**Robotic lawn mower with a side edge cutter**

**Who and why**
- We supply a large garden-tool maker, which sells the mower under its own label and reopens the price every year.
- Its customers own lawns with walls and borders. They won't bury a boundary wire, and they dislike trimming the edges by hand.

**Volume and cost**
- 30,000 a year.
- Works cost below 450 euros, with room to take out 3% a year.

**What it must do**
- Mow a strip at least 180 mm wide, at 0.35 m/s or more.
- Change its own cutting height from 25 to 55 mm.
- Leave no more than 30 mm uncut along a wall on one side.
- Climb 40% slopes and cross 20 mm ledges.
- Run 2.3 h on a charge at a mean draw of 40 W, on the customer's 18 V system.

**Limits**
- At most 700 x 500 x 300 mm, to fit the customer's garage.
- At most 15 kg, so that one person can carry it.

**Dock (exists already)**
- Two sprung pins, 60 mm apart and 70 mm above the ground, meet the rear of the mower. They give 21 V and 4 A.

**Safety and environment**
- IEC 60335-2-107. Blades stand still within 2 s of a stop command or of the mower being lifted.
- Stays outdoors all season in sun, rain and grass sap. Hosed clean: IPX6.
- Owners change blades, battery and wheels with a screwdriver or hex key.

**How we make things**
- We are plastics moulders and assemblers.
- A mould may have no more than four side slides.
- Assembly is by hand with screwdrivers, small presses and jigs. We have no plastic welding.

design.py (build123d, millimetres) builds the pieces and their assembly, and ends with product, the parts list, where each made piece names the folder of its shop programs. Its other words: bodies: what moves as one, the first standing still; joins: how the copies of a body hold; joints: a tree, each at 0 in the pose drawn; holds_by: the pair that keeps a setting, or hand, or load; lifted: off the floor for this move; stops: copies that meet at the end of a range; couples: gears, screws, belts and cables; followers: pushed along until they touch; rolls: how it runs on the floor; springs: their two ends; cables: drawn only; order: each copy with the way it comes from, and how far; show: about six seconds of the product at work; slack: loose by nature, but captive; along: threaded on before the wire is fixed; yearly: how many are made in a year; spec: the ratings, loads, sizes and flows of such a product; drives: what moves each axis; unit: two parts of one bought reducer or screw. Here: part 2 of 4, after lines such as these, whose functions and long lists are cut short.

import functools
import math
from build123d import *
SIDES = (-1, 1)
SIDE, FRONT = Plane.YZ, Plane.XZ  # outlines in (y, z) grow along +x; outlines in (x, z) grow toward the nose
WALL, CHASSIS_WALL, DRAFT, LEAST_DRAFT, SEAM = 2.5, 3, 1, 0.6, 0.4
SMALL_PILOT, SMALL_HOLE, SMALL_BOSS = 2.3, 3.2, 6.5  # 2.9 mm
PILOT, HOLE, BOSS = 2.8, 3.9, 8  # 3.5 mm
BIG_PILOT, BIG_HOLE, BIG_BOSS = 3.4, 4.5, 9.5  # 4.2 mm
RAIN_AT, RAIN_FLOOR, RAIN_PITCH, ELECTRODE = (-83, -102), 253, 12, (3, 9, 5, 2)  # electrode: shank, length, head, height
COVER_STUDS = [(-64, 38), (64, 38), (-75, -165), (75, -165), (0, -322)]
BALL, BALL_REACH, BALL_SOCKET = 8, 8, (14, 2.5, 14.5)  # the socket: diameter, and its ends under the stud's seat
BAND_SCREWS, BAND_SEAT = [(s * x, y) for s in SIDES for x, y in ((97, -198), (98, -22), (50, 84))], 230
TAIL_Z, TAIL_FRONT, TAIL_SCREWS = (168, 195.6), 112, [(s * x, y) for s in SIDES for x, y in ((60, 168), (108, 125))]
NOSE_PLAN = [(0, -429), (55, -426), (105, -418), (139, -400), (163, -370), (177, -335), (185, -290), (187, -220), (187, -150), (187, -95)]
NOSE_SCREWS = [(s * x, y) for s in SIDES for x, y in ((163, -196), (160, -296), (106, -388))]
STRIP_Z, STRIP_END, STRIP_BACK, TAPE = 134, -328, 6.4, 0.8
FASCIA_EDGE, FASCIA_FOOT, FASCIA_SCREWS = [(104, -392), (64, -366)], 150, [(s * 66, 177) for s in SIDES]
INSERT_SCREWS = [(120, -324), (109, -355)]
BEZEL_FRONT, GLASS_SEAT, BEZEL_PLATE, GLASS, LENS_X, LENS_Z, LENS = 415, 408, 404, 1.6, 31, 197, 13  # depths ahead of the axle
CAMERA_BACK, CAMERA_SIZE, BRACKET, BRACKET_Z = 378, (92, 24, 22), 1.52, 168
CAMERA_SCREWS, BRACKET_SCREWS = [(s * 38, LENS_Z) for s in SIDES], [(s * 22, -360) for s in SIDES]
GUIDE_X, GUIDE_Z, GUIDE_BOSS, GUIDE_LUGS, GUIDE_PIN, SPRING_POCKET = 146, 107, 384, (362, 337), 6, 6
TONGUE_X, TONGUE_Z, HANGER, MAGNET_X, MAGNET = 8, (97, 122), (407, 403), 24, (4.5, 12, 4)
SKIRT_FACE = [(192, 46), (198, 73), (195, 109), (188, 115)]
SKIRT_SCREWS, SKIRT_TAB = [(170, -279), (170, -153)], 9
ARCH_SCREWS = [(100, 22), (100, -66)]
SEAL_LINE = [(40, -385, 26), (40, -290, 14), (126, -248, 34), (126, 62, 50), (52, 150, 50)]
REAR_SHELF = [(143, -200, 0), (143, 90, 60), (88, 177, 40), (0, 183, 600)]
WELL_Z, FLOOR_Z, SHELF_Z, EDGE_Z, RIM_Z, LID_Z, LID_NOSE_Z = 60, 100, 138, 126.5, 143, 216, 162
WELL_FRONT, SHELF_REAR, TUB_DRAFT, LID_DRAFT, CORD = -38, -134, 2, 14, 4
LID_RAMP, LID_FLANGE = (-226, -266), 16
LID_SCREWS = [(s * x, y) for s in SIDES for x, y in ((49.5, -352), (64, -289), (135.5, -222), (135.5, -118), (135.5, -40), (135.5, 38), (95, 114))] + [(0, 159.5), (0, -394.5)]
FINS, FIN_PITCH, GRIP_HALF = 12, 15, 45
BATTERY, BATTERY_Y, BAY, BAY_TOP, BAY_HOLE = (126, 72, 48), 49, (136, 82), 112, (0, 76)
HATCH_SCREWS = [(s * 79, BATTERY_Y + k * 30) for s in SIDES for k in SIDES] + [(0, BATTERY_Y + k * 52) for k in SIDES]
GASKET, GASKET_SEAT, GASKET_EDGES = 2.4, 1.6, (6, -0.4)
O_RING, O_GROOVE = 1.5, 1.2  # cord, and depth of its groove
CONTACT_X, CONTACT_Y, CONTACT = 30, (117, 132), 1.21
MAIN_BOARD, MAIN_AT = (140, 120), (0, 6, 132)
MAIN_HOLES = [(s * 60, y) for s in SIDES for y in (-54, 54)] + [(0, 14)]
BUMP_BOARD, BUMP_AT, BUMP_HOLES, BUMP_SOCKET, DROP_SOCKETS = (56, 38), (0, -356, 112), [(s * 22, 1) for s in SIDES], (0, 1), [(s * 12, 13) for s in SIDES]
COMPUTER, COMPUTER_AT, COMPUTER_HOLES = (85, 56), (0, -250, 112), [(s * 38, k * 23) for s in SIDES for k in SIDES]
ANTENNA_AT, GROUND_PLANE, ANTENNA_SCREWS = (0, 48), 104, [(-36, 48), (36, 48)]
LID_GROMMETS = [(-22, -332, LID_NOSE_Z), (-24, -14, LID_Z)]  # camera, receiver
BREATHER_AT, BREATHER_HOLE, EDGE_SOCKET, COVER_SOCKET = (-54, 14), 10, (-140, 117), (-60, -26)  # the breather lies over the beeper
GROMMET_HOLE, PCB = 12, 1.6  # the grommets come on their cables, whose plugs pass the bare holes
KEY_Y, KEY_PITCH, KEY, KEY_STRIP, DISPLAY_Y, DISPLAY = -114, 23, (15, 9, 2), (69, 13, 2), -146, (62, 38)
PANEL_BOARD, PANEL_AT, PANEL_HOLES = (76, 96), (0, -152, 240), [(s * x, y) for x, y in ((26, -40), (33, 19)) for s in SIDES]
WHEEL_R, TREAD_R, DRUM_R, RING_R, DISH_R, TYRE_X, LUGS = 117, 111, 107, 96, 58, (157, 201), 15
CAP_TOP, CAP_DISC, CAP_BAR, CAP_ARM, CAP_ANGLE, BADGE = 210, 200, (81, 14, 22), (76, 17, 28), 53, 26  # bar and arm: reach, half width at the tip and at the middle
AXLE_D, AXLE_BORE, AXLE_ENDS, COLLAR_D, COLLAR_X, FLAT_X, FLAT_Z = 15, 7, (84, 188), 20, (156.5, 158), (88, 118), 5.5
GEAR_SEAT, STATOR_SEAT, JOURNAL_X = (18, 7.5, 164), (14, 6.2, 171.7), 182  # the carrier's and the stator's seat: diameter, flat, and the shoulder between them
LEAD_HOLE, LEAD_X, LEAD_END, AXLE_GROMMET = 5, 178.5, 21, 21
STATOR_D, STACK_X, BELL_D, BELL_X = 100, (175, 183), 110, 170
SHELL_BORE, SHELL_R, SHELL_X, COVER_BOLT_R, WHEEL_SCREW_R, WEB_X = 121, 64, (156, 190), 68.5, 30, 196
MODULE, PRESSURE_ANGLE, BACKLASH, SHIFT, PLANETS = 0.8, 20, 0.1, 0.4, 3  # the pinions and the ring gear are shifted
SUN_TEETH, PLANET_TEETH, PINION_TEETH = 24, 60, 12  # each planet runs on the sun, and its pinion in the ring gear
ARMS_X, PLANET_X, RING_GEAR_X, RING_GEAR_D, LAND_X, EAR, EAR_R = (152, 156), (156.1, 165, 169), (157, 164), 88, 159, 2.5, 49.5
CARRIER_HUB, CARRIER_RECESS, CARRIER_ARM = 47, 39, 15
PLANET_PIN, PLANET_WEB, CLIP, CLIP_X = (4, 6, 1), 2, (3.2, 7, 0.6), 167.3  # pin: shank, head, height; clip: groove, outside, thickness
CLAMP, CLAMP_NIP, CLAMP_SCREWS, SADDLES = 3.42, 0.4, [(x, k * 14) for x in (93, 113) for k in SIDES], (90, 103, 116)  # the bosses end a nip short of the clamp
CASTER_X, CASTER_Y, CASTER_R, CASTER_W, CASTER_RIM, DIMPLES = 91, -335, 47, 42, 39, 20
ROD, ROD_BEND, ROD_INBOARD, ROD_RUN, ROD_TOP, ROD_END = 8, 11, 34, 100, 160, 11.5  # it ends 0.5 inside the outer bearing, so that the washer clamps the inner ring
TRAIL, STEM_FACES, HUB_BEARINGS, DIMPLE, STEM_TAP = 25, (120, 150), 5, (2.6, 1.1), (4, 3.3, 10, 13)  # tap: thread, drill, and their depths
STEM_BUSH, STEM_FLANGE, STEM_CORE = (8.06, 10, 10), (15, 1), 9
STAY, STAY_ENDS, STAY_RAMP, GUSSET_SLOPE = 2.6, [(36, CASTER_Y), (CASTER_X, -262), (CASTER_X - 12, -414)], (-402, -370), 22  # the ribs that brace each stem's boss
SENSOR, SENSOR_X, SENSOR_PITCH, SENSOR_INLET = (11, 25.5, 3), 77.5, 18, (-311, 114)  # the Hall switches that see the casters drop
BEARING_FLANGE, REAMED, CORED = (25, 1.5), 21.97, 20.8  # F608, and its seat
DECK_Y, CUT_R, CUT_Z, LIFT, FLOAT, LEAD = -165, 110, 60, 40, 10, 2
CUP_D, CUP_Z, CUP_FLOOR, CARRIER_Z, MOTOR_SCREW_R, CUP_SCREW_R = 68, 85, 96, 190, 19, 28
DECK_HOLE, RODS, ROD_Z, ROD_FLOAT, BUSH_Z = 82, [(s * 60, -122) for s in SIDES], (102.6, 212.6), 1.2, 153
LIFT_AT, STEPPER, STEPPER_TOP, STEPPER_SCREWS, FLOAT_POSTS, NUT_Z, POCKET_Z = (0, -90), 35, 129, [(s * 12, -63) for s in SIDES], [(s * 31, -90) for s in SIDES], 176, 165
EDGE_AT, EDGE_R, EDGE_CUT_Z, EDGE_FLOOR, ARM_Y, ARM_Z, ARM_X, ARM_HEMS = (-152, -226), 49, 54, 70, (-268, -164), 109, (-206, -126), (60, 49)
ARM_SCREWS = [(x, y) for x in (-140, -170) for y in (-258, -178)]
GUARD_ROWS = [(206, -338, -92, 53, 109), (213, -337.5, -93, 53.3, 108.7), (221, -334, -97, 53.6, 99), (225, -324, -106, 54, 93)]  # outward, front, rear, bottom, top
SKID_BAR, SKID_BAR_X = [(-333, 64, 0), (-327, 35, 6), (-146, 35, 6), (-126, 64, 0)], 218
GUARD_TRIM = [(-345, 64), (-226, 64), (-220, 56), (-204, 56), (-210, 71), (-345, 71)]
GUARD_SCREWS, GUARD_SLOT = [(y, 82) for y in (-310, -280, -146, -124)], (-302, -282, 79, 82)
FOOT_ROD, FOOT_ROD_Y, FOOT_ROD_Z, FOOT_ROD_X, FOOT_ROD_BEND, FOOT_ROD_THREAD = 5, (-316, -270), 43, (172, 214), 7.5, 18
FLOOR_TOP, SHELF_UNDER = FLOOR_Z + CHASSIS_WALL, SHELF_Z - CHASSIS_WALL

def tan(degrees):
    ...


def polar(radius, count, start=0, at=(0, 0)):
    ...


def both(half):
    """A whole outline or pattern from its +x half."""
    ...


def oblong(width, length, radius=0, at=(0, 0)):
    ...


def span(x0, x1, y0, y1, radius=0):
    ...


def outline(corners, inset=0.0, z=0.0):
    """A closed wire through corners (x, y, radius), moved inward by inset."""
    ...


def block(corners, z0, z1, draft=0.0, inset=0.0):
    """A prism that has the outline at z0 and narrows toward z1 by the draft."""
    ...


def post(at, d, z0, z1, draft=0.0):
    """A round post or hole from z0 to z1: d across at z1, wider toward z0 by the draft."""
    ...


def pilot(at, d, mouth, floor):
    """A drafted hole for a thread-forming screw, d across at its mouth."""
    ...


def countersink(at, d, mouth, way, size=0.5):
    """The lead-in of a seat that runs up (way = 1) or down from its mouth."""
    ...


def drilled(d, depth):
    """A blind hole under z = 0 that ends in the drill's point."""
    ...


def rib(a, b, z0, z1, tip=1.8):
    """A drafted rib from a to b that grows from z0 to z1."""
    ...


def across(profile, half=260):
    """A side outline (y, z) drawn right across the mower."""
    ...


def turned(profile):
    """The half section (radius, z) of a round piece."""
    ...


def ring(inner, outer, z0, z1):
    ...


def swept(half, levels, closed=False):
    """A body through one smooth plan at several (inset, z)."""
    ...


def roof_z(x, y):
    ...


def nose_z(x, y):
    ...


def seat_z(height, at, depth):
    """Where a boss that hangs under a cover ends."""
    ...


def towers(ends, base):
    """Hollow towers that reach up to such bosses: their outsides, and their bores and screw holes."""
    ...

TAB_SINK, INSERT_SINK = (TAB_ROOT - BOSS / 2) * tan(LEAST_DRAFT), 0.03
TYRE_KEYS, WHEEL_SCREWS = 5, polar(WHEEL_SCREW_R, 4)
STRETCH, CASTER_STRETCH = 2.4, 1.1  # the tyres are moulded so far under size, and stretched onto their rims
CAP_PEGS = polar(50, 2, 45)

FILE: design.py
def cap_body(wall=0.0):
    """The long bar and the two short arms of a wheel cap, each under a shallow dome."""
    base = WEB_X + 2 - wall
    dome = lambda top, radius: Pos(0, 0, top - radius) * Rot(90, 0, 0) * Solid.make_sphere(radius - wall)
    wing = lambda reach, tip, root: [(reach, -tip, 5), (reach, tip, 5), (0, root, 60), (-reach, tip, 5), (-reach, -tip, 5), (0, -root, 60)]
    bar = block(wing(*CAP_BAR), base, CAP_TOP + 1, 8, wall - 1) & dome(CAP_TOP + 0.1, 1000) & block(oblong(2 * CAP_BAR[0], 100), base - 1, CAP_TOP + 2)
    arms = Rot(0, 0, 90) * block(wing(*CAP_ARM), base, CAP_TOP, 8, wall - 1) & dome(CAP_TOP - 2, 1600)
    return [bar, arms]


def rim_face(lift=0.0):
    """All that lies behind the rim's outer face."""
    outer, web = TYRE_X[1], WEB_X + CHASSIS_WALL
    return Solid.revolve(turned([(0, 180), (RING_R, 180), (RING_R, outer + lift), (DISH_R + 8, outer + 3.5 + lift), (DISH_R - 0.4, web - 1 + lift), (44, web - 1 + lift), (42, web + lift), (0, web + lift)]), 360, Axis.Z)


def make_wheel_cap():
    web, wall = WEB_X + CHASSIS_WALL, 1.8
    well = lambda grow: post((0, 0), BADGE + 2 * grow, CAP_TOP + 2, web + 2 - grow * 2, DRAFT)
    with BuildPart() as cap:
        add([*cap_body(), post((0, 0), 2 * DISH_R - 2, web - 2, CAP_DISC + 1, 10)])
        add(rim_face(0.02), mode=Mode.SUBTRACT)
        inside = cap_body(wall)
        add(inside[0].fuse(inside[1] & post((0, 0), 2 * DISH_R + 4, 190, 215, 10)).cut(well(wall)), mode=Mode.SUBTRACT)
        add([post(at, 5, web, WEB_X - 2, DRAFT) for at in CAP_PEGS])
        add([well(0), post((0, 0), 5.5, 190, 215)], mode=Mode.SUBTRACT)
        add([block(oblong(19, 5, 2.4, (s * 59, 0)), CAP_TOP + 1, CAP_TOP - 5, 2).cut(cap_body(0.6)[0]) for s in SIDES], mode=Mode.SUBTRACT)
    return cap.part


def make_cap_plug():
    """Soft, and 0.6 wider at its foot than the well that it closes."""
    foot = WEB_X + CHASSIS_WALL + 3
    with BuildPart() as plug:
        r = BADGE / 2
        revolve(turned([(0, CAP_TOP - 0.2), (r + 0.2, CAP_TOP - 0.5, 0.4), (r + 0.32, foot), (r - 1.6, foot), (r - 1.8, CAP_TOP - 2.2), (0, CAP_TOP - 2)]), Axis.Z)
    return plug.part


# ---------------------------------------------------------------- casters


def make_caster_tyre():
    half, edge, bore = CASTER_W / 2, CASTER_R - 6, CASTER_RIM - CASTER_STRETCH
    with BuildPart() as tyre:
        with BuildSketch(FRONT):
            with BuildLine():
                ThreePointArc((edge, -half), (CASTER_R, 0), (edge, half))
                Polyline((edge, half), (bore, half), (bore, -half), (edge, -half))
            make_face()
        revolve(axis=Axis.Z)
        add([post(at, 16, -half, half) for at in polar(CASTER_R + 8 - 1.3, DIMPLES, 180 / DIMPLES)], mode=Mode.SUBTRACT)
    return tyre.part


def caster_rod_path():
    """Corners of the rod of the +x caster, from the top of its stem, about the stem's foot."""
    return [(0, 0, ROD_TOP), (0, 0, ROD_RUN), (-ROD_INBOARD, TRAIL, ROD_RUN), (-ROD_INBOARD, TRAIL, CASTER_R), (ROD_END, TRAIL, CASTER_R)]


def bent_rod(corners, d, radius):
    points, edges = [Vector(*c) for c in corners], []
    last = points[0]
    for a, b, c in zip(points, points[1:], points[2:]):
        u, v = (b - a).normalized(), (c - b).normalized()
        edges += [Edge.make_line(last, b - u * radius), Edge.make_tangent_arc(b - u * radius, u, b + v * radius)]
        last = b + v * radius
    with BuildPart() as rod:
        with BuildSketch(Plane(points[0], z_dir=points[1] - points[0])):
            Circle(d / 2)
        sweep(path=Wire([*edges, Edge.make_line(last, points[-1])]))
        chamfer(rod.faces().filter_by(GeomType.PLANE).edges(), 0.5)
    return rod.part


def rod_dimples():
    """Where the dog points of the collars' screws enter the rod of the +x caster, and from which side"""
    return [((ROD / 2, 0, STEM_FACES[0] - 4), (1, 0, 0)), ((-HUB_BEARINGS - 11, TRAIL, CASTER_R - ROD / 2), (0, 0, -1))]


def make_left_caster_rod():
    bent, (d, drill, length, depth) = bent_rod(caster_rod_path(), ROD, ROD_BEND), STEM_TAP
    with BuildPart() as rod:
        add(bent)
        add([Plane(at, z_dir=way) * drilled(*DIMPLE) for at, way in rod_dimples()], mode=Mode.SUBTRACT)
        add([post((0, 0), d, ROD_TOP + 1, ROD_TOP - length), Pos(0, 0, ROD_TOP) * drilled(drill, depth)], mode=Mode.SUBTRACT)
        add([Plane(caster_rod_path()[-1], z_dir=(1, 0, 0)) * tool for tool in (post((0, 0), d, 1, -length), drilled(drill, depth))], mode=Mode.SUBTRACT)
    return rod.part


def make_right_caster_rod():
    return mirror(make_left_caster_rod(), Plane.YZ)


# ---------------------------------------------------------------- edge guard (built at +x and mirrored to the right side)


def guard_body(inset=0.0, past=0.0):
    rows = []
    for k, (x, front, rear, low, high) in enumerate(GUARD_ROWS):
        nose = (14, 14, 10, 8)[k]
        corners = [(front + 2, low, 4), (rear - 3, low, 7), (rear, low + 14, 14), (rear - 12, high, 16), (front + nose, high, 7), (front, high - nose - 2, 6)]
        rows.append(outline(corners, inset, x - (past if k == 0 else inset * (0.3, 0.7, 1)[k - 1])))
    return SIDE * Solid.make_loft(rows, ruled=True)


def make_edge_guard():
    back, face = GUARD_ROWS[0][0], GUARD_ROWS[-1][0]
    bosses = [SIDE * post(at, BOSS, face, back, DRAFT) for at in GUARD_SCREWS]
    room = guard_body(WALL, 1).fuse(SIDE * block(SKID_BAR, back - 1, SKID_BAR_X - WALL, 3, WALL)).cut(*bosses)
    with BuildPart() as guard:
        add([guard_body(), SIDE * block(SKID_BAR, back, SKID_BAR_X, 3)])
        add([SIDE * block(span(-323, rear, z - 1, z + 1, 0.9), face - 1, face + 1.2, 5) for z, rear in ((55.5, -232), (60, -240))])
        add(room, mode=Mode.SUBTRACT)
        add(SIDE * block([(-200, 57, 1), (-112, 57, 3), (-122, 88, 8), (-321, 88, 1), (-321, 74, 1), (-207, 74, 3)], face + 1, face - 0.7, 20), mode=Mode.SUBTRACT)
        add(SIDE * block(span(*GUARD_SLOT, 1.4), face, face - 1.3, 12), mode=Mode.SUBTRACT)
        add([SIDE * pilot(at, PILOT, back, face - 3.4) for at in GUARD_SCREWS], mode=Mode.SUBTRACT)
    return mirror(guard.part, Plane.YZ)


def make_guard_trim():
    back, face = GUARD_ROWS[0][0], GUARD_ROWS[-1][0]
    with BuildPart() as trim:
        add(guard_body(-1.6))
        add(SIDE * block(GUARD_TRIM, back + 1, face + 3, LEAST_DRAFT), mode=Mode.INTERSECT)
        add(guard_body(-0.05, 1), mode=Mode.SUBTRACT)
    return mirror(trim.part, Plane.YZ)


def foot_rod_path():
    """A U, whose ends are both bolted to the arm's plate."""
    (inner, outer), (front, rear) = FOOT_ROD_X, FOOT_ROD_Y
    return [(-x, y, FOOT_ROD_Z) for x, y in ((outer, front), (inner, front), (inner, rear), (outer, rear))]


def make_foot_rod():
    return bent_rod(foot_rod_path(), FOOT_ROD, FOOT_ROD_BEND)


# ---------------------------------------------------------------- chassis

SEAL = both(SEAL_LINE)
CASTERS = [(s * CASTER_X, CASTER_Y) for s in SIDES]
MAIN_SCREWS = [(MAIN_AT[0] + x, MAIN_AT[1] + y) for x, y in MAIN_HOLES]
BUMP_SCREWS = [(BUMP_AT[0] + x, BUMP_AT[1] + y) for x, y in BUMP_HOLES]
COMPUTER_SCREWS = [(COMPUTER_AT[0] + x, COMPUTER_AT[1] + y) for x, y in COMPUTER_HOLES]
AXLE_SCREWS = [(s * x, y) for s in SIDES for x, y in CLAMP_SCREWS]
SENSORS, SENSOR_Z = [(s * SENSOR_X, CASTER_Y) for s in SIDES], ROD_TOP + 1 + (MAGNET[2] - SENSOR[2]) / 2  # level with the magnets on the stems
SENSOR_SCREWS = [(x, y + k * SENSOR_PITCH / 2) for x, y in SENSORS for k in SIDES]
STEM_SEAT = (STEM_FACES[0] + STEM_FLANGE[1], STEM_FACES[1] - STEM_FLANGE[1])
SHELF_SCREWS = [*both(INSERT_SCREWS), *TAIL_SCREWS]
CONTACT_STUDS = [(s * CONTACT_X, y) for s in SIDES for y in CONTACT_Y]
TUB_WALL_X = SEAL_LINE[2][0] - 1.5 - (SHELF_UNDER - WHEEL_R) * tan(TUB_DRAFT)  # outside of the side wall at the axle's height
NOSE_WALL_X = SEAL_LINE[0][0] - 1.5 - (SHELF_UNDER - SENSOR_INLET[1]) * tan(TUB_DRAFT)
SKIRT_TOP, ROD_SEAT, NUT_SEAT = SKIRT_FACE[-1][1] - 0.05 - TAB_SINK, BUSH_Z - LIFT, WELL_Z + CHASSIS_WALL + 1


def tub_hollows(grow=0.0):
    """What is pressed up into the tub from below: the room over the cutters, the axles' pedestals and the battery bay."""
    low, top = WELL_Z - 10, FLOOR_Z + grow
    plan = [(200, -450, 0), (200, 27, 0), (88, 27, 8), (88, WELL_FRONT, 8)]
    return [block(both(plan), low, top, TUB_DRAFT, -grow), block(oblong(*BAY, 8, (0, BATTERY_Y)), low, BAY_TOP + grow, 1.5, -grow)]


def shelf(inset, z0, z1):
    """The flat outer deck of the tub, drafted downward."""
    lean = (SHELF_Z - z1) * tan(LEAST_DRAFT), (SHELF_Z - z0) * tan(LEAST_DRAFT)
    front = swept(NOSE_PLAN, [(STRIP_BACK + TAPE - 0.1 + inset + lean[1], z0), (STRIP_BACK + TAPE - 0.1 + inset + lean[0], z1)])
    front &= block(span(-200, 200, -450, SHELF_REAR - inset), z1 + 1, z0 - 1, LEAST_DRAFT)
    return front.fuse(block(both(REAR_SHELF), z1, z0, LEAST_DRAFT, inset))


def side_cores():
    """Holes through the tub's upright walls: both axles, the lift sensors' cables, the edge motor's socket, the bumper's guides and the window for its tongues.
    Of the four guide holes only the right rear one is round, so that the bumper can swing when one corner is hit."""
    axles = [SIDE * post((0, WHEEL_R), AXLE_GROMMET, s * 119.5, s * 260) for s in SIDES]
    inlets = [SIDE * post(SENSOR_INLET, GROMMET_HOLE, s * (NOSE_WALL_X - 5), s * 260) for s in SIDES]
    bore, ends = GUIDE_PIN + 0.4, (GUIDE_LUGS[1] - 5, 480)
    slot = lambda s, end: block(oblong(bore + 3, bore + 0.04, bore / 2 - 0.2, (s * GUIDE_X, GUIDE_Z)), end, ends[1])
    window = block(span(-TONGUE_X - 3.5, TONGUE_X + 3.5, TONGUE_Z[0] - 0.4, TONGUE_Z[1] + 1, 1), ends[1], HANGER[1] - 2, LEAST_DRAFT, (HANGER[1] - ends[1]) * tan(LEAST_DRAFT))
    guides = [post((-GUIDE_X, GUIDE_Z), bore, *ends).fuse(slot(-1, GUIDE_LUGS[0] - 5)), slot(1, ends[0]), window]
    return [*axles, *inlets, SIDE * post(EDGE_SOCKET, 10.4, -118, -260), *(FRONT * guide for guide in guides)]


def rear_fin(x):
    """The middle ones are shallow: there the fingers hook behind the shelf's lip, as the carrying grip."""
    root = min(148, 148 - (abs(x) - 48) * 1.19)
    tip = 179 - (x / 82) ** 2 * 12
    edge = [(root + 5, SHELF_UNDER + 1)] if abs(x) < GRIP_HALF else [(tip, SHELF_UNDER + 1), (tip - 2, 112, 20)]
    blade = across([(root - 12, SHELF_UNDER + 1), *edge, (root + 3, 68, 5), (root - 12, 68)])
    return rib((x, root - 14), (x, 190), SHELF_UNDER + 2, 66, 1.5) & blade


def guide_lugs(side):
    x = side * GUIDE_X
    lean = (SHELF_UNDER + 1 - GUIDE_Z - 5) * tan(LEAST_DRAFT)
    lugs = [block(span(x - 7, x + 7, -y - lean, -y + 3 + lean), SHELF_UNDER + 1, GUIDE_Z - 6.5, LEAST_DRAFT) for y in GUIDE_LUGS]
    return [*lugs, rib((x, -GUIDE_LUGS[0] + 1), (x, -GUIDE_LUGS[1] + 1), SHELF_UNDER + 1, GUIDE_Z + 7, 2)]


def caster_stay(boss, end):
    """A rib under the shelf, as deep as the stem's boss, and a gusset over it. Toward the nose the rib rises over the bumper's lip."""
    (low, high), (front, rear) = STEM_SEAT, STAY_RAMP
    clear = across([(-450, SHELF_Z), (-450, EDGE_Z + 0.5), (front, EDGE_Z + 0.5), (rear, low + 0.5), (0, low + 0.5), (0, SHELF_Z)])
    slope = post(boss, STEM_FLANGE[0], SHELF_Z - 1, high - 0.5, 90 - GUSSET_SLOPE)
    return [rib(boss, end, SHELF_UNDER + 1, low, STAY) & clear, rib(boss, end, SHELF_Z - 1, high, STAY) & slope]

def skirt_bracket(side, at):
    """The ribs that a skirt's tab bears on, and their stay."""
    x, y, reach = side * at[0], at[1], side * (SKIRT_TAB - 1.5)
    return [rib((x - reach, y), (x + reach, y), SHELF_UNDER + 1, SKIRT_TOP, 2), rib((x - reach, y - 6.5), (x - reach, y + 6.5), SHELF_UNDER + 1, SKIRT_TOP - 0.1, 2),
            rib((side * (122 if y > SEAL_LINE[2][1] else CASTER_X), y), (x - reach, y), SHELF_UNDER + 1, EDGE_Z - 1, 1.8)]


def rod_seats(fixed, floating, mouth, floor):
    """The right guide rod stands in round seats. The left one stands in slots, and finds the spacing of the bushes by itself."""
    way, slot = math.copysign(1, floor - mouth), oblong(floating + ROD_FLOAT, floating, floating / 2 - 0.1, RODS[1])
    return [post(RODS[0], fixed, mouth - way, floor), countersink(RODS[0], fixed, mouth, way), block(slot, mouth - way, floor), block(slot, mouth - way * 0.1, mouth + way, 45, -0.6)]


def chassis_tub(seat):
    """seat: the bore for the casters' bushes."""
    room = block(SEAL, RIM_Z + 1, WELL_Z + CHASSIS_WALL, TUB_DRAFT, 4.2).cut(*tub_hollows(CHASSIS_WALL))
    nose_towers, nose_bores = towers([(at, seat_z(nose_z, at, WALL)) for at in NOSE_SCREWS], lambda at: SHELF_Z)
    nipped, well, (low, high) = WHEEL_R + FLAT_Z - CLAMP_NIP, WELL_Z + CHASSIS_WALL, STEM_SEAT
    base = lambda at: BAY_TOP + CHASSIS_WALL if at[1] > 0 else FLOOR_TOP
    # screw bosses: place, boss, pilot, root, end
    bosses = [(at, SMALL_BOSS, SMALL_PILOT, base(at), MAIN_AT[2]) for at in MAIN_SCREWS]
    bosses += [(at, SMALL_BOSS, SMALL_PILOT, FLOOR_TOP, z) for places, z in ((BUMP_SCREWS, BUMP_AT[2]), (COMPUTER_SCREWS, COMPUTER_AT[2])) for at in places]
    bosses += [(at, BOSS, PILOT, FLOOR_TOP, STEPPER_TOP) for at in STEPPER_SCREWS] + [(at, SMALL_BOSS, SMALL_PILOT, SHELF_Z, SENSOR_Z) for at in SENSOR_SCREWS]
    bosses += [((s * x, y), BOSS, PILOT, SHELF_UNDER, SKIRT_TOP) for s in SIDES for x, y in SKIRT_SCREWS] + [(at, BIG_BOSS, BIG_PILOT, SHELF_UNDER, ARM_Z) for at in ARM_SCREWS]
    with BuildPart() as tub:
        add(block(SEAL, SHELF_UNDER + 1, WELL_Z, TUB_DRAFT, 1.47).cut(*tub_hollows()))
        add(shelf(0, EDGE_Z, SHELF_Z).cut(shelf(CHASSIS_WALL, EDGE_Z - 1, SHELF_UNDER)))
        add([block(SEAL, SHELF_Z, RIM_Z, DRAFT, -4.5), *(post(at, 12, SHELF_Z, RIM_Z, DRAFT) for at in LID_SCREWS)])
        add([rear_fin((k - (FINS - 1) / 2) * FIN_PITCH) for k in range(FINS)])
        add([rib((s * 122, y), (s * 178, y), SHELF_UNDER + 1, EDGE_Z + 0.5, 2) for s in SIDES for y in (-232, -268)] + [post(at, 16, SHELF_UNDER + 1, z, DRAFT) for at in CASTERS for z in (low, high)])
        add([piece for s in SIDES for x, y in STAY_ENDS for piece in caster_stay((s * CASTER_X, CASTER_Y), (s * x, y))])
        add([rib(at, to, SHELF_Z - 1, high - 1, 2) for s, at in zip(SIDES, CASTERS) for to in ((at[0] + s * 13, CASTER_Y), *(screw for screw in SENSOR_SCREWS if screw[0] * s > 0))])
        add([*nose_towers, *guide_lugs(-1), *guide_lugs(1), *(piece for s in SIDES for at in SKIRT_SCREWS for piece in skirt_bracket(s, at))])
        add(rib((-TONGUE_X - 7, -sum(HANGER) / 2), (TONGUE_X + 7, -sum(HANGER) / 2), SHELF_UNDER + 1, TONGUE_Z[0] - 5, HANGER[0] - HANGER[1] - 0.6))
        add([room, block(SEAL, RIM_Z + 1, SHELF_Z, 2, -2.5).cut(block(SEAL, SHELF_Z - 1, RIM_Z + 2, 2, 2.2))], mode=Mode.SUBTRACT)
        inner, half = CLAMP_SCREWS[1]
        saddles = [rib((s * x, -half), (s * x, half), FLOOR_TOP - 1, WHEEL_R - 0.5, 3).cut(SIDE * post((0, WHEEL_R), AXLE_D, -130, 130)) for s in SIDES for x in SADDLES]
        cheeks = [rib((s * inner, k * half), (s * (TUB_WALL_X - 1.5), k * half), FLOOR_TOP - 1, WHEEL_R, 2) for s in SIDES for k in SIDES]
        add([*saddles, *cheeks, *(post(at, BIG_BOSS, FLOOR_TOP - 1, nipped, DRAFT) for at in AXLE_SCREWS)])
        add([post(at, d, root - math.copysign(1, end - root), end, DRAFT) for at, d, _, root, end in bosses])
        add([post(at, 14, FLOOR_TOP - 1, ROD_SEAT - 0.5, DRAFT) for at in RODS] + [rib(a, b, FLOOR_TOP - 1, ROD_SEAT, 2) for at in RODS for a, b in zip(polar(6, 4, 0, at), polar(11, 4, 0, at))])
        add([post(at, 11, well - 1, NUT_SEAT, DRAFT) for at in CONTACT_STUDS])
        add([post(at, BOSS, WELL_Z + 1, WELL_Z + 13, DRAFT) for at in HATCH_SCREWS] + [post(at, BOSS, SHELF_UNDER + 1, SHELF_Z - 13, DRAFT) for at in SHELF_SCREWS])
        holes = [pilot(at, d, end, end + math.copysign(min(abs(end - root), 9.5 * d), root - end)) for at, _, d, root, end in bosses] + rod_seats(ROD - 0.06, ROD + 0.1, ROD_SEAT - 0.5, ROD_Z[0])
        holes += [tool for at in AXLE_SCREWS for tool in (post(at, 5, nipped + 1, nipped - 8), post(at, 4.2, nipped, FLOOR_TOP, LEAST_DRAFT))]
        holes += [pilot(at, PILOT, WELL_Z, WELL_Z + 11) for at in HATCH_SCREWS] + [pilot(at, PILOT, SHELF_Z, SHELF_Z - 11.2) for at in SHELF_SCREWS]
        holes += [tool for at in LID_SCREWS for tool in (post(at, 7.6, SHELF_UNDER - 12, RIM_Z - CHASSIS_WALL, DRAFT), post(at, HOLE, SHELF_Z, RIM_Z + 1))]
        holes += [tool for at in CASTERS for tool in (post(at, seat, high + 1, low - 1, LEAST_DRAFT if seat == STEM_CORE else 0), countersink(at, STEM_BUSH[1], low, 1), countersink(at, STEM_BUSH[1], high, -1))]
        holes += [post((x, SENSOR_INLET[0]), GROMMET_HOLE, SHELF_UNDER - 1, SHELF_Z + 1) for x, _ in SENSORS]
        holes += [tool for at in CONTACT_STUDS for tool in (post(at, 4.4, WELL_Z - 1, NUT_SEAT + 1), post(at, 7.5, WELL_Z - 1, WELL_Z + O_GROOVE))]
        holes += [post((0, DECK_Y), DECK_HOLE, FLOOR_TOP + 1, FLOOR_Z - 1, DRAFT), post(BAY_HOLE, 20, BAY_TOP - 1, BAY_TOP + 5)]
        add([*holes, *nose_bores], mode=Mode.SUBTRACT)
        add(side_cores(), mode=Mode.SUBTRACT)
    return tub.part


def make_tub():
    return chassis_tub(STEM_BUSH[1])


def lid_dome(wall=0.0):
    rear, front = LID_RAMP
    flange = RIM_Z + CHASSIS_WALL
    profile = [(-420, 100), (-420, LID_NOSE_Z), (front, LID_NOSE_Z, 10), (rear, LID_Z, 10), (200, LID_Z), (200, 100)]
    return block(SEAL, flange, LID_Z + 4, LID_DRAFT, wall - 1.5) & SIDE * block(profile, -200, 200, inset=wall)


COVER_SEATS = [(at, seat_z(roof_z, at, WALL)) for at in COVER_STUDS]
BLIND_SCREWS = [*((s * x, y) for s in SIDES for x, y in ARCH_SCREWS), *ANTENNA_SCREWS]


def make_lid():
    """No screw goes through it: the covers sit on closed bosses and towers."""
    flange, under_top, tongue = RIM_Z + CHASSIS_WALL, LID_Z - CHASSIS_WALL, SHELF_Z + CORD * 0.75
    (cup, mouth, floor), base = BALL_SOCKET, lambda at: LID_Z if at[1] > LID_RAMP[0] else LID_NOSE_Z
    outsides = [post(at, cup + 2 * WALL, base(at) - 1, z - mouth, DRAFT) for at, z in COVER_SEATS] + [post(at, BOSS, LID_Z - 1, BAND_SEAT, DRAFT) for at in BAND_SCREWS]
    bores = [tool for at, z in COVER_SEATS for tool in (post(at, cup + 0.1, z, z - floor, LEAST_DRAFT), post(at, cup, base(at) - CHASSIS_WALL - 1, z - floor - WALL, DRAFT))]
    bores += [pilot(at, PILOT, BAND_SEAT, LID_Z) for at in BAND_SCREWS]
    nut_top, rod_socket = NUT_Z + 15, CARRIER_Z + CHASSIS_WALL + FLOAT
    with BuildPart() as lid:
        add([block(SEAL, RIM_Z, flange, 2, -LID_FLANGE), block(SEAL, RIM_Z, tongue, 2, -1.55), lid_dome()])
        add([block(SEAL, tongue - 1, flange, LEAST_DRAFT, 1.45), lid_dome(CHASSIS_WALL)], mode=Mode.SUBTRACT)
        add([post(at, BOSS, flange - 1, RIM_Z + 13, DRAFT) for at in LID_SCREWS] + outsides)
        add([post(at, BOSS, under_top + 1, LID_Z - 14, DRAFT) for at in BLIND_SCREWS] + [post(at, BOSS, LID_NOSE_Z - 1, z, DRAFT) for at in BRACKET_SCREWS for z in (BRACKET_Z, BRACKET_Z - 14.5)])
        add([post(LIFT_AT, 14, under_top + 1, nut_top, DRAFT), *(post(at, 14.5, under_top + 1, rod_socket, DRAFT) for at in RODS)])
        holes = [pilot(at, PILOT, RIM_Z, RIM_Z + 11) for at in LID_SCREWS] + [pilot(at, PILOT, LID_Z, LID_Z - 12) for at in BLIND_SCREWS]
        holes += [pilot(at, PILOT, BRACKET_Z, BRACKET_Z - 12.5) for at in BRACKET_SCREWS] + [post(LIFT_AT, ROD + 0.8, nut_top - 1, under_top, LEAST_DRAFT)]
        holes += rod_seats(ROD + 0.3, ROD + 0.3, rod_socket, under_top)
        holes += [post((x, y), GROMMET_HOLE, z - 5, z + 1) for x, y, z in LID_GROMMETS]
        holes += [post(at, d, under_top - 1, LID_Z + 1) for at, d in ((BREATHER_AT, BREATHER_HOLE), (COVER_SOCKET, COVER_PLUG[0] + 0.4))]
        add(holes + bores, mode=Mode.SUBTRACT)
    return lid.part


def make_rim_seal():
    path = outline(SEAL)
    with BuildPart() as seal:
        with BuildSketch(Plane(path @ 0, z_dir=path % 0)):
            Circle(CORD / 2)
        sweep(path=path)
    return seal.part


def make_hatch():
    shape = oblong(BAY[0] + 36, BAY[1] + 36, 14)
    seats = [(x, y - BATTERY_Y) for x, y in HATCH_SCREWS]
    with BuildPart() as hatch:
        add(block(shape, 0, -WALL, 8))
        add(block(oblong(*BAY, 8), -0.5, 11, 2, 0.4).cut(block(oblong(*BAY, 8), 12, -1, DRAFT, 2.5)))
        add([post(at, 7.5, -1, GASKET_SEAT, 2) for at in seats] + [rib((x, -30), (x, 30), -1, 3, 1.6) for x in range(-48, 49, 24)])
        add([block(span(s * x0, s * x1, k * y0, k * y1), -0.5, 10, LEAST_DRAFT) for s in SIDES for k in SIDES for x0, x1, y0, y1 in
             ((BATTERY[0] / 2 + 0.05, BAY[0] / 2 - 1, 19, 21), (39, 41, BATTERY[1] / 2 + 0.05, BAY[1] / 2 - 1))])
        add([post(at, HOLE, -5, 5) for at in seats], mode=Mode.SUBTRACT)
    return hatch.part


def make_hatch_gasket():
    with BuildPart() as gasket:
        add(block(oblong(*BAY, 8), 0, GASKET, inset=-GASKET_EDGES[0]))
        add(block(oblong(*BAY, 8), -1, GASKET + 1, inset=-GASKET_EDGES[1]), mode=Mode.SUBTRACT)
    return gasket.part


BATTERY_Z = WELL_Z - GASKET_SEAT + 3
PAD, XT60 = (100, 40, 4), (15.6, 8, 2)


def make_battery():
    with BuildPart() as battery:
        add(block(oblong(*BATTERY[:2], 8), 0, BATTERY[2]))
        fillet(battery.edges().group_by(Axis.Z)[-1], 3)
        add(block(oblong(*XT60, (BAY_HOLE[0], BAY_HOLE[1] - BATTERY_Y)), BATTERY[2] - 5, BATTERY[2] + 1, inset=0.02), mode=Mode.SUBTRACT)
    return battery.part


def make_battery_plug():
    with BuildPart() as plug:
        add(block(oblong(*XT60), -5, 12))
    return plug.part


def make_battery_pad():
    with BuildPart() as pad:
        add(block(oblong(*PAD[:2], 5), 0, PAD[2]))
    return pad.part


CONTACT_SIZE = (11, 38, 22, 1.5)  # width, foot, upright, bend radius


def angle_section(foot, upright, t, r):
    """An L of sheet: its foot runs along -x under z = 0, its upright rises beside x = 0."""
    return [(-foot, 0), (0, 0, r), (0, upright), (t, upright), (t, -t, r + t), (-foot, -t)]


CONTACT_BEND, CONTACT_HOLE, LUG = 147.5, 4, (0.8, 15)  # lug: thickness, reach


def make_charging_contact():
    width, foot, upright, r = CONTACT_SIZE
    with BuildPart() as contact:
        add(SIDE * block(angle_section(foot, upright, CONTACT, r), -width / 2, width / 2))
        add([post((0, y - CONTACT_BEND), CONTACT_HOLE, -2, 1) for y in CONTACT_Y], mode=Mode.SUBTRACT)
    return contact.part


def make_stud():
    return spun([(0, 0), (2, 0), (2, 15.5), (1.55, 16), (0, 16)])


def make_ring_lug():
    t, reach = LUG
    with BuildPart() as lug:
        add([post((0, 0), 8, 0, t), block(span(0, reach - 5, -2, 2), 0, t), SIDE * post((0, 2), 4.2, reach - 7, reach)])
        add(post((0, 0), 4.3, -1, 2), mode=Mode.SUBTRACT)
    return lug.part


EDGE_PLUG, COVER_PLUG = (10, 5, 8), (14, 7, 11)  # the socket's thread, its nut's height, and the plug's outlet
PLUG_OUTLET = (16, 14)  # from the nut, and from the plug's axis


def make_socket(d, nut, outlet):
    """It comes wired, and is put through the wall from inside. The wall's outer face is z = 0."""
    r, back = d / 2, -CHASSIS_WALL - 0.01
    return spun([(0, -11), (r, -11), (r, back - 2.5), (r + 2.5, back - 2.5), (r + 2.5, back), (r + 1.9, back), (r + 1.9, back - O_GROOVE), (r, back - O_GROOVE), (r, nut + 1), (r - 0.5, nut + 1), (r - 0.5, nut + 9, 0.5), (0, nut + 9)])


def make_plug(d, nut, outlet):
    r, high, reach = d / 2, nut + PLUG_OUTLET[0], PLUG_OUTLET[1]
    with BuildPart() as plug:
        revolve(turned([(r - 0.52, nut + 1), (r + 1, nut + 1), (r + 1, high + 6.5, 2), (0, high + 6.5), (0, nut + 9), (r - 0.52, nut + 9)]), Axis.Z)
        add(SIDE * post((0, high), outlet, 0, reach))
    return plug.part


def make_lift_sensor():
    with BuildPart() as sensor:
        add(block(oblong(*SENSOR[:2], 2), 0, SENSOR[2]))
        add([post((0, k * SENSOR_PITCH / 2), SMALL_HOLE, -1, 4) for k in SIDES], mode=Mode.SUBTRACT)
    return sensor.part


def make_ball_stud():
    """Its hexagon bears on z = 0; the thread-forming shank points to -z."""
    with BuildPart() as stud:
        with BuildSketch():
            RegularPolygon(4, 6, major_radius=False)
        extrude(amount=2)
        revolve(turned([(0, -12), (0.35, -12), (1.75, -9.2), (1.75, 0), (2.5, 0), (2.5, BALL_REACH), (0, BALL_REACH)]), Axis.Z)
        with Locations((0, 0, BALL_REACH)):
            Sphere(BALL / 2)
    return stud.part


def make_ball_socket():
    """Its throat is 1.2 narrower than the ball."""
    d, mouth, floor = BALL_SOCKET
    with BuildPart() as socket:
        revolve(turned([(BALL / 2 + 0.6, mouth), (d / 2, mouth), (d / 2, floor), (0, floor), (0, BALL_REACH), (BALL / 2 - 0.6, BALL_REACH), (BALL / 2 - 0.6, mouth + 2)]), Axis.Z)
        with Locations((0, 0, BALL_REACH)):
            Sphere(BALL / 2, mode=Mode.SUBTRACT)
    return socket.part


BRACKET_FOOT, BRACKET_BEND = 24, 2
BRACKET_FACE = [(32, BRACKET_Z), (32, 175), (72, 172.5), (72, 186), (48, 192), (48, 208)]
BRACKET_HOLES = [*((at, HOLE) for at in FASCIA_SCREWS), *((at, 3.4) for at in CAMERA_SCREWS), ((LID_GROMMETS[0][0], LENS_Z), 12)]


def make_camera_bracket():
    t, r = BRACKET, BRACKET_BEND
    section = [(-CAMERA_BACK + BRACKET_FOOT, BRACKET_Z), (-CAMERA_BACK, BRACKET_Z, r + t), (-CAMERA_BACK, 220), (-CAMERA_BACK + t, 220), (-CAMERA_BACK + t, BRACKET_Z + t, r), (-CAMERA_BACK + BRACKET_FOOT, BRACKET_Z + t)]
    with BuildPart() as bracket:
        add(across(section, 80))
        add(FRONT * block(both([(BRACKET_FACE[0][0], BRACKET_Z - 1), *BRACKET_FACE[1:]]), 340, 390), mode=Mode.INTERSECT)
        add([FRONT * post(at, d, 370, 390) for at, d in BRACKET_HOLES] + [post(at, HOLE, BRACKET_Z - 1, BRACKET_Z + 3) for at in BRACKET_SCREWS], mode=Mode.SUBTRACT)
    return bracket.part


def make_stereo_camera():
    width, height, depth = CAMERA_SIZE
    with BuildPart() as camera:
        add(block(oblong(width, height, 6), 0, depth))
        for s in SIDES:
            add(Pos(s * LENS_X, 0, depth) * Solid.revolve(turned([(0, 0), (LENS / 2, 0), (LENS / 2, 5.8), (5, 5.8), (4.6, 4.6), (2.6, 5.3, 4), (0, 5.3)]), 360, Axis.Z))
        add([post((x, 0), 3, -1, 8) for x, _ in CAMERA_SCREWS], mode=Mode.SUBTRACT)
    return camera.part


def make_computer():
    with BuildPart() as computer:
        add(block(oblong(*COMPUTER, 3), 0, PCB))
        add([block(oblong(64, 46, 2), PCB, 8), *(block(oblong(2, 46, at=(x, 0)), 8, 24) for x in range(-30, 31, 6))])
        add([block(oblong(7, 20, at=(s * 38, 0)), PCB, 9) for s in SIDES])
        add([post(at, SMALL_HOLE, -1, 3) for at in COMPUTER_HOLES], mode=Mode.SUBTRACT)
    return computer.part


GROUND_SHEET = 0.61
ANTENNA_HOLES = [(x - ANTENNA_AT[0], y - ANTENNA_AT[1]) for x, y in ANTENNA_SCREWS]


def make_ground_plane():
    with BuildPart() as plane:
        with BuildSketch():
            Circle(GROUND_PLANE / 2)
            with Locations(*ANTENNA_HOLES):
                Circle(HOLE / 2, mode=Mode.SUBTRACT)
        extrude(amount=GROUND_SHEET)
    return plane.part


def make_receiver():
    with BuildPart() as receiver:
        revolve(turned([(0, 0), (30, 0), (29, 17, 6), (0, 17)]), Axis.Z)
        add(block(oblong(84, 12, 5), 0, WALL))
        add([post(at, HOLE, -1, 4) for at in ANTENNA_HOLES], mode=Mode.SUBTRACT)
    return receiver.part


def board(size, holes, radius=3):
    with BuildPart() as bare:
        with BuildSketch():
            RectangleRounded(*size, radius)
            with Locations(*holes):
                Circle(SMALL_HOLE / 2, mode=Mode.SUBTRACT)
        extrude(amount=PCB)
    return bare.part


def make_main_board():
    return board(MAIN_BOARD, MAIN_HOLES)


def make_panel_board():
    return board(PANEL_BOARD, PANEL_HOLES)


def make_bumper_board():
    return board(BUMP_BOARD, BUMP_HOLES)


def make_display():
    with BuildPart() as display:
        Box(DISPLAY[0] - 4, DISPLAY[1] - 4, 4, align=(Align.CENTER, Align.CENTER, Align.MIN))
    return display.part


def spun(profile):
    """A round piece from its half section."""
    with BuildPart() as piece:
        revolve(turned(profile), Axis.Z)
    return piece.part


def make_electrode():
    d, length, head, high = ELECTRODE
    return spun([(0, high), (head / 2, high, 0.8), (head / 2, 0), (d / 2, 0), (d / 2, 0.4 - length), (d / 2 - 0.4, -length), (0, -length)])


def make_stop_switch():
    return spun([(0, -16), (6, -16), (6, 0), (8, 0), (8, 2), (3.1, 2), (3.1, -10), (0, -10)])


def make_stop_plunger():
    return spun([(0, -6), (3, -6), (3, 12, 1), (0, 12)])


def make_grommet(hole, bore, wall):
    """Larger than its hole, and narrower than what passes through it."""
    r = hole / 2
    return spun([(bore / 2, 1.4), (r + 2.2, 1.4, 0.8), (r + 2.2, 0), (r + 0.55, 0), (r + 0.55, -wall), (r + 0.9, -wall), (r - 0.4, -wall - 2.5), (bore / 2, -wall - 2.5)])


def make_breather():
    r = BREATHER_HOLE / 2 - 0.05
    with BuildPart() as breather:
        revolve(turned([(0, 5), (8, 5, 2), (8, 0), (r, 0), (r, -CHASSIS_WALL), (r + 0.4, -CHASSIS_WALL), (r - 0.4, -6), (r - 1, -6), (r - 1, 2), (0, 2)]), Axis.Z)
        add([block(oblong(*size), -7, 0) for size in ((12, 1.6), (1.6, 12))], mode=Mode.SUBTRACT)
    return breather.part


# ---------------------------------------------------------------- hub motors (z runs outward along the axle)

HUB_BEARING, SHELL_BEARING, HUB_SEAL, COVER_RING = (15, 28, 7, 19.2), (12, 24, 6, 15.8), (15, 24, 5), 124  # 6902, 6901, the lip seal, and the bore of the cover's O-ring
COVER_X, DISH_X, PILOT_X, SHELL_FLANGE, FLANGE_R, BORE_END, NOSE_D = (144, 153), (147, 150), 156.5, 162, 73, 180, 13.8
COVER_BOLTS, SPIGOT_R, HUB_SEAT, SHELL_SEAT = polar(COVER_BOLT_R, 6), SHELL_BORE / 2 - 0.02, HUB_BEARING[1] / 2 - 0.01, (SHELL_BEARING[1] - 0.014) / 2  # the 6901's seat is N7
RING_TEETH, PLANET_R = SUN_TEETH + PLANET_TEETH + PINION_TEETH, MODULE * (SUN_TEETH + PLANET_TEETH) / 2
PLANET_RATIO, SUN_RATIO = RING_TEETH / PINION_TEETH, -PLANET_TEETH / SUN_TEETH  # turns of a planet to one of the wheel, and of the motor to one of a planet
PLANET_PINS, RING_SCREWS, RING_TAP = polar(PLANET_R, PLANETS), polar(EAR_R, 3, 30), (3, 2.5, 6.5, 7.5)  # tap: thread, drill, and their depths
CARRIER_BORE, PIN_SEAT, PLANET_BORE, PIN_CORE = (GEAR_SEAT[0] - 0.03, GEAR_SEAT[1]), PLANET_PIN[0] - 0.01, PLANET_PIN[0] + 0.03, 3.2


def axle_profile():
    (start, end), (a, b), (gears, _, step), r = AXLE_ENDS, COLLAR_X, GEAR_SEAT, AXLE_D / 2
    collar, seat, stator, journal = COLLAR_D / 2, gears / 2, STATOR_SEAT[0] / 2, SHELL_BEARING[0] / 2
    return [(r - 0.5, start), (r, start + 0.5), (r, a), (collar - 0.6, a), (collar, a + 0.6), (collar, b), (seat, b), (seat, step - 0.5), (seat - 0.5, step), (stator, step),
            (stator, JOURNAL_X - 0.2), (stator - 0.2, JOURNAL_X), (journal, JOURNAL_X), (journal, end - 0.5), (journal - 0.5, end)]


def make_axle():
    """The planet carrier is pressed on up to the collar, the stator up to the end of its flat. The flats take their torque, and the stator's turns its lead to the hole."""
    (start, end), bore, mouth = AXLE_ENDS, AXLE_BORE / 2, 0.5 / tan(30)
    flats = [(FLAT_Z, FLAT_X), (GEAR_SEAT[1], (COLLAR_X[1], end)), (STATOR_SEAT[1], (STATOR_SEAT[2], end))]
    with BuildPart() as axle:
        revolve(turned([(bore, start + mouth), (bore + 0.5, start), *axle_profile(), (bore + 0.5, end), (bore, end - mouth)]), Axis.Z)
        add([block(span(flat, AXLE_D, -AXLE_D, AXLE_D), *ends) for flat, ends in flats], mode=Mode.SUBTRACT)
        add(SIDE * post((0, LEAD_X), LEAD_HOLE, 1, AXLE_D), mode=Mode.SUBTRACT)
    return axle.part


def make_lead_grommet():
    """Lines the axle's hole, flush with the flat; the stator's hub keeps it in."""
    with BuildPart() as grommet:
        add(SIDE * post((0, LEAD_X), LEAD_HOLE + 0.2, AXLE_BORE / 2, STATOR_SEAT[1]))
        add(SIDE * post((0, LEAD_X), LEAD_HOLE - 1.4, 0, AXLE_D), mode=Mode.SUBTRACT)
    return grommet.part


def gear_section(count, z, shift=0.0, inner=False):
    """The section of an involute gear with round roots and a tooth on +x; with inner, the opening of a ring gear."""
    pitch, angle = MODULE * count / 2, math.radians(PRESSURE_ANGLE)
    base, reach, clear = pitch * math.cos(angle), pitch + MODULE * shift, MODULE / 4
    low, high = max(reach - MODULE, base), reach + MODULE
    root, crest = (low, high + clear) if inner else (reach - MODULE - clear, high)
    involute = lambda a: math.tan(a) - a
    half = (math.pi / 2 + 2 * shift * math.tan(angle) + BACKLASH / MODULE * (0.5 if inner else -0.5)) / count + involute(angle)
    flank = [(r, half - involute(math.acos(base / r))) for r in (low + (high - low) * (k / 4) ** 2 for k in range(5))]
    edges, step = [], 2 * math.pi / count
    for k in range(count):
        at = lambda r, a: (r * math.cos(k * step + a), r * math.sin(k * step + a), z)
        rising, falling = [at(r, -a) for r, a in flank], [at(r, a) for r, a in flank[::-1]]
        edges += [Edge.make_spline(rising), Edge.make_three_point_arc(rising[-1], at(crest, 0), falling[0]),
                  Edge.make_spline(falling), Edge.make_three_point_arc(falling[-1], at(root, step / 2), at(low, step - flank[0][1]))]
    return Face(Wire(edges))


def make_stator():
    """Its hub carries the rotor's bearings. The lead lies in a notch of its web."""
    (d, flat, shoulder), (first, last), r = STATOR_SEAT, STACK_X, STATOR_D / 2
    web, coil = (LEAD_X - 0.5, JOURNAL_X - 1), 2.6
    with BuildPart() as stator:
        revolve(turned([(flat - 1, shoulder), (10, shoulder), (10, web[0]), (33, web[0]), (33, first), (37, first), (37, first - coil, 2), (r - 3, first - coil, 2), (r - 3, first), (r, first),
                        (r, last), (r - 3, last), (r - 3, last + coil, 2), (37, last + coil, 2), (37, last), (33, last), (33, web[1]), (flat - 1, web[1])]), Axis.Z)
        add([Rot(0, 0, k * 15) * block(span(38, r + 1, -1, 1), first - coil - 1, last + coil + 1) for k in range(24)], mode=Mode.SUBTRACT)
        add([flatted(d - 0.03, flat + 0.02, shoulder - 1, JOURNAL_X), countersink((0, 0), d, shoulder, 1, 0.3) & block(span(-d, flat + 0.02, -d, d), shoulder - 1, JOURNAL_X)], mode=Mode.SUBTRACT)
        add(block(span(0, LEAD_END, -LEAD_HOLE / 2, LEAD_HOLE / 2), LEAD_X - 1.8, JOURNAL_X), mode=Mode.SUBTRACT)
    return stator.part

def make_rotor():
    """The bell with its magnets and bearings; the sun gear is cut on its hub."""
    (first, last), bore, gap, r = STACK_X, STATOR_SEAT[0] / 2 + 0.3, STATOR_D / 2 + 0.5, BELL_D / 2
    yoke, web, hub, sun = r - 2.4, BELL_X + 1.5, LEAD_X - 1.2, GEAR_SEAT[2] + 0.6
    with BuildPart() as rotor:
        revolve(turned([(0, BELL_X), (r, BELL_X, 1), (r, last), (gap, last), (gap, first), (yoke, first), (yoke, web), (16, web), (16, hub), (10.05, hub), (10.05, web - 0.3), (0, web - 0.3)]), Axis.Z)
        add([Rot(0, 0, k * 360 / 28) * block(span(gap - 1, yoke - 0.1, -0.7, 0.7), first - 1, last + 1) for k in range(28)], mode=Mode.SUBTRACT)
        extrude(gear_section(SUN_TEETH, sun), BELL_X - sun, UP)
        add(post((0, 0), 2 * bore, sun - 1, web), mode=Mode.SUBTRACT)
    return rotor.part


def planet_carrier(machined=True):
    """Its arms reach back round the cover's bearing. Sintered with small holes, which are reamed and broached."""
    (back, face), (d, flat), less = ARMS_X, CARRIER_BORE, 0 if machined else 0.4
    with BuildPart() as carrier:
        with BuildSketch(Plane.XY.offset(back)):
            Circle(CARRIER_HUB / 2)
            with PolarLocations(PLANET_R / 2, PLANETS):
                SlotCenterToCenter(PLANET_R, CARRIER_ARM)
        extrude(amount=face - back)
        add(post((0, 0), CARRIER_HUB, face, GEAR_SEAT[2]))
        add([post((0, 0), CARRIER_RECESS, back - 1, COLLAR_X[1]), flatted(d - less, flat - less / 2, back, GEAR_SEAT[2] + 1), *(post(at, PIN_SEAT if machined else PIN_CORE, back - 1, face + 1) for at in PLANET_PINS)], mode=Mode.SUBTRACT)
    return carrier.part


def make_planet_carrier():
    return planet_carrier()


def planet(bore):
    """Gear and pinion in one, with every fifth tooth in line, so that it goes in at any tooth. Hardened and oil-filled, and greased at assembly; the clip lies in its hollow face."""
    start, step, end = PLANET_X
    with BuildPart() as gear:
        extrude(gear_section(PINION_TEETH, start, SHIFT), step - start, UP)
        extrude(gear_section(PLANET_TEETH, step), end - step, UP)
        add([post((0, 0), MODULE * PLANET_TEETH - 8, step + PLANET_WEB, end + 1), post((0, 0), bore, start - 1, end)], mode=Mode.SUBTRACT)
    return gear.part


def make_planet():
    return planet(PLANET_BORE)


def make_ring_gear():
    """Centred in the cover's turned pilot, and screwed to it by three ears."""
    start, end = RING_GEAR_X
    with BuildPart() as gear:
        with BuildSketch(Plane.XY.offset(LAND_X)):
            with PolarLocations(EAR_R - 4, len(RING_SCREWS), 30):
                SlotCenterToCenter(8, 10)
            with Locations(*RING_SCREWS):
                Circle(1.7, mode=Mode.SUBTRACT)
        extrude(amount=EAR)
        add(post((0, 0), RING_GEAR_D - 0.06, start, end))
        extrude(gear_section(RING_TEETH, start, SHIFT, inner=True), end - start, UP, mode=Mode.SUBTRACT)
    return gear.part


def make_planet_pin():
    (d, head, high), (groove, _, thick), back, end = PLANET_PIN, CLIP, ARMS_X[0], PLANET_X[2]
    r, near, far = d / 2, CLIP_X - 0.05, CLIP_X + thick
    return spun([(0, back - high), (head / 2, back - high), (head / 2, back), (r, back), (r, near), (groove / 2, near), (groove / 2, far), (r, far), (r, end - 0.5), (r - 0.5, end), (0, end)])


def make_clip():
    groove, outer, thick = CLIP
    with BuildPart() as clip:
        add(ring(groove, outer, 0, thick))
        add(block(span(0, outer, -1.4, 1.4), -1, 1), mode=Mode.SUBTRACT)
    return clip.part


def shell_profile(stock=0.0):
    """With stock: as cast, with draft in the bores that are turned afterwards."""
    (face, end), seat, bore = SHELL_X, SHELL_SEAT, SHELL_BORE / 2
    mouth = [(bore - stock, face - stock)] if stock else [(bore, face + 0.4), (bore + 0.4, face)]
    lip = [(seat - stock, JOURNAL_X)] if stock else [(seat, JOURNAL_X + 0.4), (seat + 0.4, JOURNAL_X)]
    return [(0, end - 1), (10, end - 1), (10.1, AXLE_ENDS[1] - stock), (seat - 1.7 * stock, AXLE_ENDS[1] - stock), *lip, (16, JOURNAL_X), (16.4, end - 3, 1.5), (bore - 2.4, end - 3, 1.5), (bore - 2, BORE_END - stock),
            (bore - 2.4 * stock, BORE_END - stock), *mouth, (FLANGE_R, face - stock), (FLANGE_R - 0.3, SHELL_FLANGE, 0.8), (SHELL_R, SHELL_FLANGE, 1), (SHELL_R - 0.7, end, 3), (18, end), (16, end + 2), (NOSE_D / 2 + 0.1, end + 2),
            (NOSE_D / 2 - 0.1, WEB_X + CHASSIS_WALL), (0, WEB_X + CHASSIS_WALL)]


BLIND_TAPS = [*((at, WEB_X, 4, 3.3, 8.2, 9.4) for at in WHEEL_SCREWS), ((0, 0), WEB_X + CHASSIS_WALL, 5, 4.2, 6.8, 8.1)]  # place, mouth, thread, drill, and their depths


def hub_shell(stock=0.0):
    with BuildPart() as shell:
        revolve(turned(shell_profile(stock)), Axis.Z)
        add([post(at, 9, SHELL_X[1] - 1.5, end, 3) for at in WHEEL_SCREWS for end in (WEB_X, SHELL_X[1] - 6)])
        if not stock:
            add([tool for at, z, d, drill, length, depth in BLIND_TAPS for tool in (post(at, d, z + 1, z - length), Pos(*at, z) * drilled(drill, depth))], mode=Mode.SUBTRACT)
            add([post(at, 4, 150, 170) for at in COVER_BOLTS], mode=Mode.SUBTRACT)
        else:
            add([post(at, drill - 1, z + 1, z - depth + 0.5, 2) for at, z, _, drill, _, depth in BLIND_TAPS], mode=Mode.SUBTRACT)
    return shell.part


def make_hub_shell():
    return hub_shell()


def cover_profile(stock=0.0):
    """Dished for the planet carrier's arms; the dish's mouth is the ring gear's pilot."""
    (tip, back), (outside, floor), face, seat, spigot, dish = COVER_X, DISH_X, SHELL_X[0], HUB_SEAT, SPIGOT_R, RING_GEAR_D / 2
    shoulder, seal = COLLAR_X[0] - HUB_BEARING[2], HUB_SEAL[1] / 2
    lip = [(seat - stock, COLLAR_X[0])] if stock else [(seat + 0.4, COLLAR_X[0]), (seat, COLLAR_X[0] - 0.4)]
    nose = [(spigot + 1.3 * stock, face + stock), (spigot + stock, face + 2.5)] if stock else [(spigot, face), (spigot, face + 2.1), (spigot - 0.4, face + 2.5)]
    mouth = [(dish - stock, LAND_X + stock)] if stock else [(dish + 0.5, LAND_X), (dish, LAND_X - 0.5), (dish, PILOT_X)]
    r = COVER_RING / 2 + O_RING / 2
    groove = [(r + 1.15 + 0.1 * stock, face + stock), (r + 1.03, face - O_GROOVE), (r - 1.03, face - O_GROOVE), (r - 1.15 - 0.1 * stock, face + stock)]
    return [(seal - 1.8 * stock, tip), (17, tip, 1), (17.3, outside, 1.5), (dish + 2, outside, 3), (dish + 2.4, back, 1.5), (FLANGE_R - 0.3, back, 0.8), (FLANGE_R, face + stock), *groove, *nose,
            (spigot - 2.5, face + 2.5), (spigot - 2.8, face, 0.8), (dish + 2.7, face, 0.8), (dish + 2.4, LAND_X + stock), *mouth, (dish - 0.7, PILOT_X), (dish - 1.1, floor, 1.5), (18, floor, 0.8), (17.6, COLLAR_X[0]), *lip,
            (seat - 1.7 * stock, shoulder + stock), (seal - stock, shoulder + stock)]


def hub_cover(stock=0.0):
    d, drill, length, depth = RING_TAP
    with BuildPart() as cover:
        revolve(turned(cover_profile(stock)), Axis.Z)
        add([post(at, 7, root, end, 3) for at in RING_SCREWS for root, end in ((SHELL_X[0] - 1, LAND_X + stock), (COVER_X[1] + 1, LAND_X - depth - 2.5))])
        add([post(at, 4.5, 150, 160) for at in COVER_BOLTS], mode=Mode.SUBTRACT)
        if not stock:
            add([tool for at in RING_SCREWS for tool in (post(at, d, LAND_X + 1, LAND_X - length), Pos(*at, LAND_X) * drilled(drill, depth))], mode=Mode.SUBTRACT)
    return cover.part


def make_hub_cover():
    return hub_cover()


def make_lip_seal():
    bore, outer, width = HUB_SEAL
    return spun([(outer / 2, 0), (outer / 2, width), (outer / 2 - 1.2, width), (outer / 2 - 1.2, 1.2), (bore / 2 + 1.8, 1.2), (bore / 2 + 1, width - 1), (bore / 2, width - 1.4), (bore / 2 + 0.8, 0)])


CLAMP_SIZE = (FLAT_X[1] - FLAT_X[0] - 0.2, 40, 3)
CLAMP_HOLES = [(x - sum(FLAT_X) / 2, y) for x, y in CLAMP_SCREWS]


def make_axle_clamp():
    with BuildPart() as clamp:
        with BuildSketch():
            RectangleRounded(*CLAMP_SIZE)
            with Locations(*CLAMP_HOLES):
                Circle(BIG_HOLE / 2, mode=Mode.SUBTRACT)
        extrude(amount=CLAMP)
    return clamp.part


CASTER_SEAT = HUB_BEARINGS + 7 - BEARING_FLANGE[1]


def caster_hub(bore):
    half, seat = CASTER_W / 2 - 0.3, CASTER_SEAT
    side = [(bore / 2, 0), (bore / 2 + (0.15 if bore < REAMED else 0), seat), (13.7, seat), (13.9, 1.5), (CASTER_RIM - 3.2, 1.5), (CASTER_RIM - 2.8, half), (CASTER_RIM - 0.22, half), (CASTER_RIM, 0)]
    with BuildPart() as hub:
        revolve(turned([*side, *((r, -z) for r, z in side[-2:0:-1])]), Axis.Z)
        add([rib(a, b, 0, s * (seat - 1), 1.6) for a, b in zip(polar(13, 6), polar(CASTER_RIM - 2, 6)) for s in SIDES])
        add([countersink((0, 0), REAMED, s * seat, -s) for s in SIDES], mode=Mode.SUBTRACT)
    return hub.part


def make_caster_hub():
    return caster_hub(REAMED)


# ---------------------------------------------------------------- cutting deck and lift (about the disc's axis)


def on_deck(places):
    return [(x, y - DECK_Y) for x, y in places]
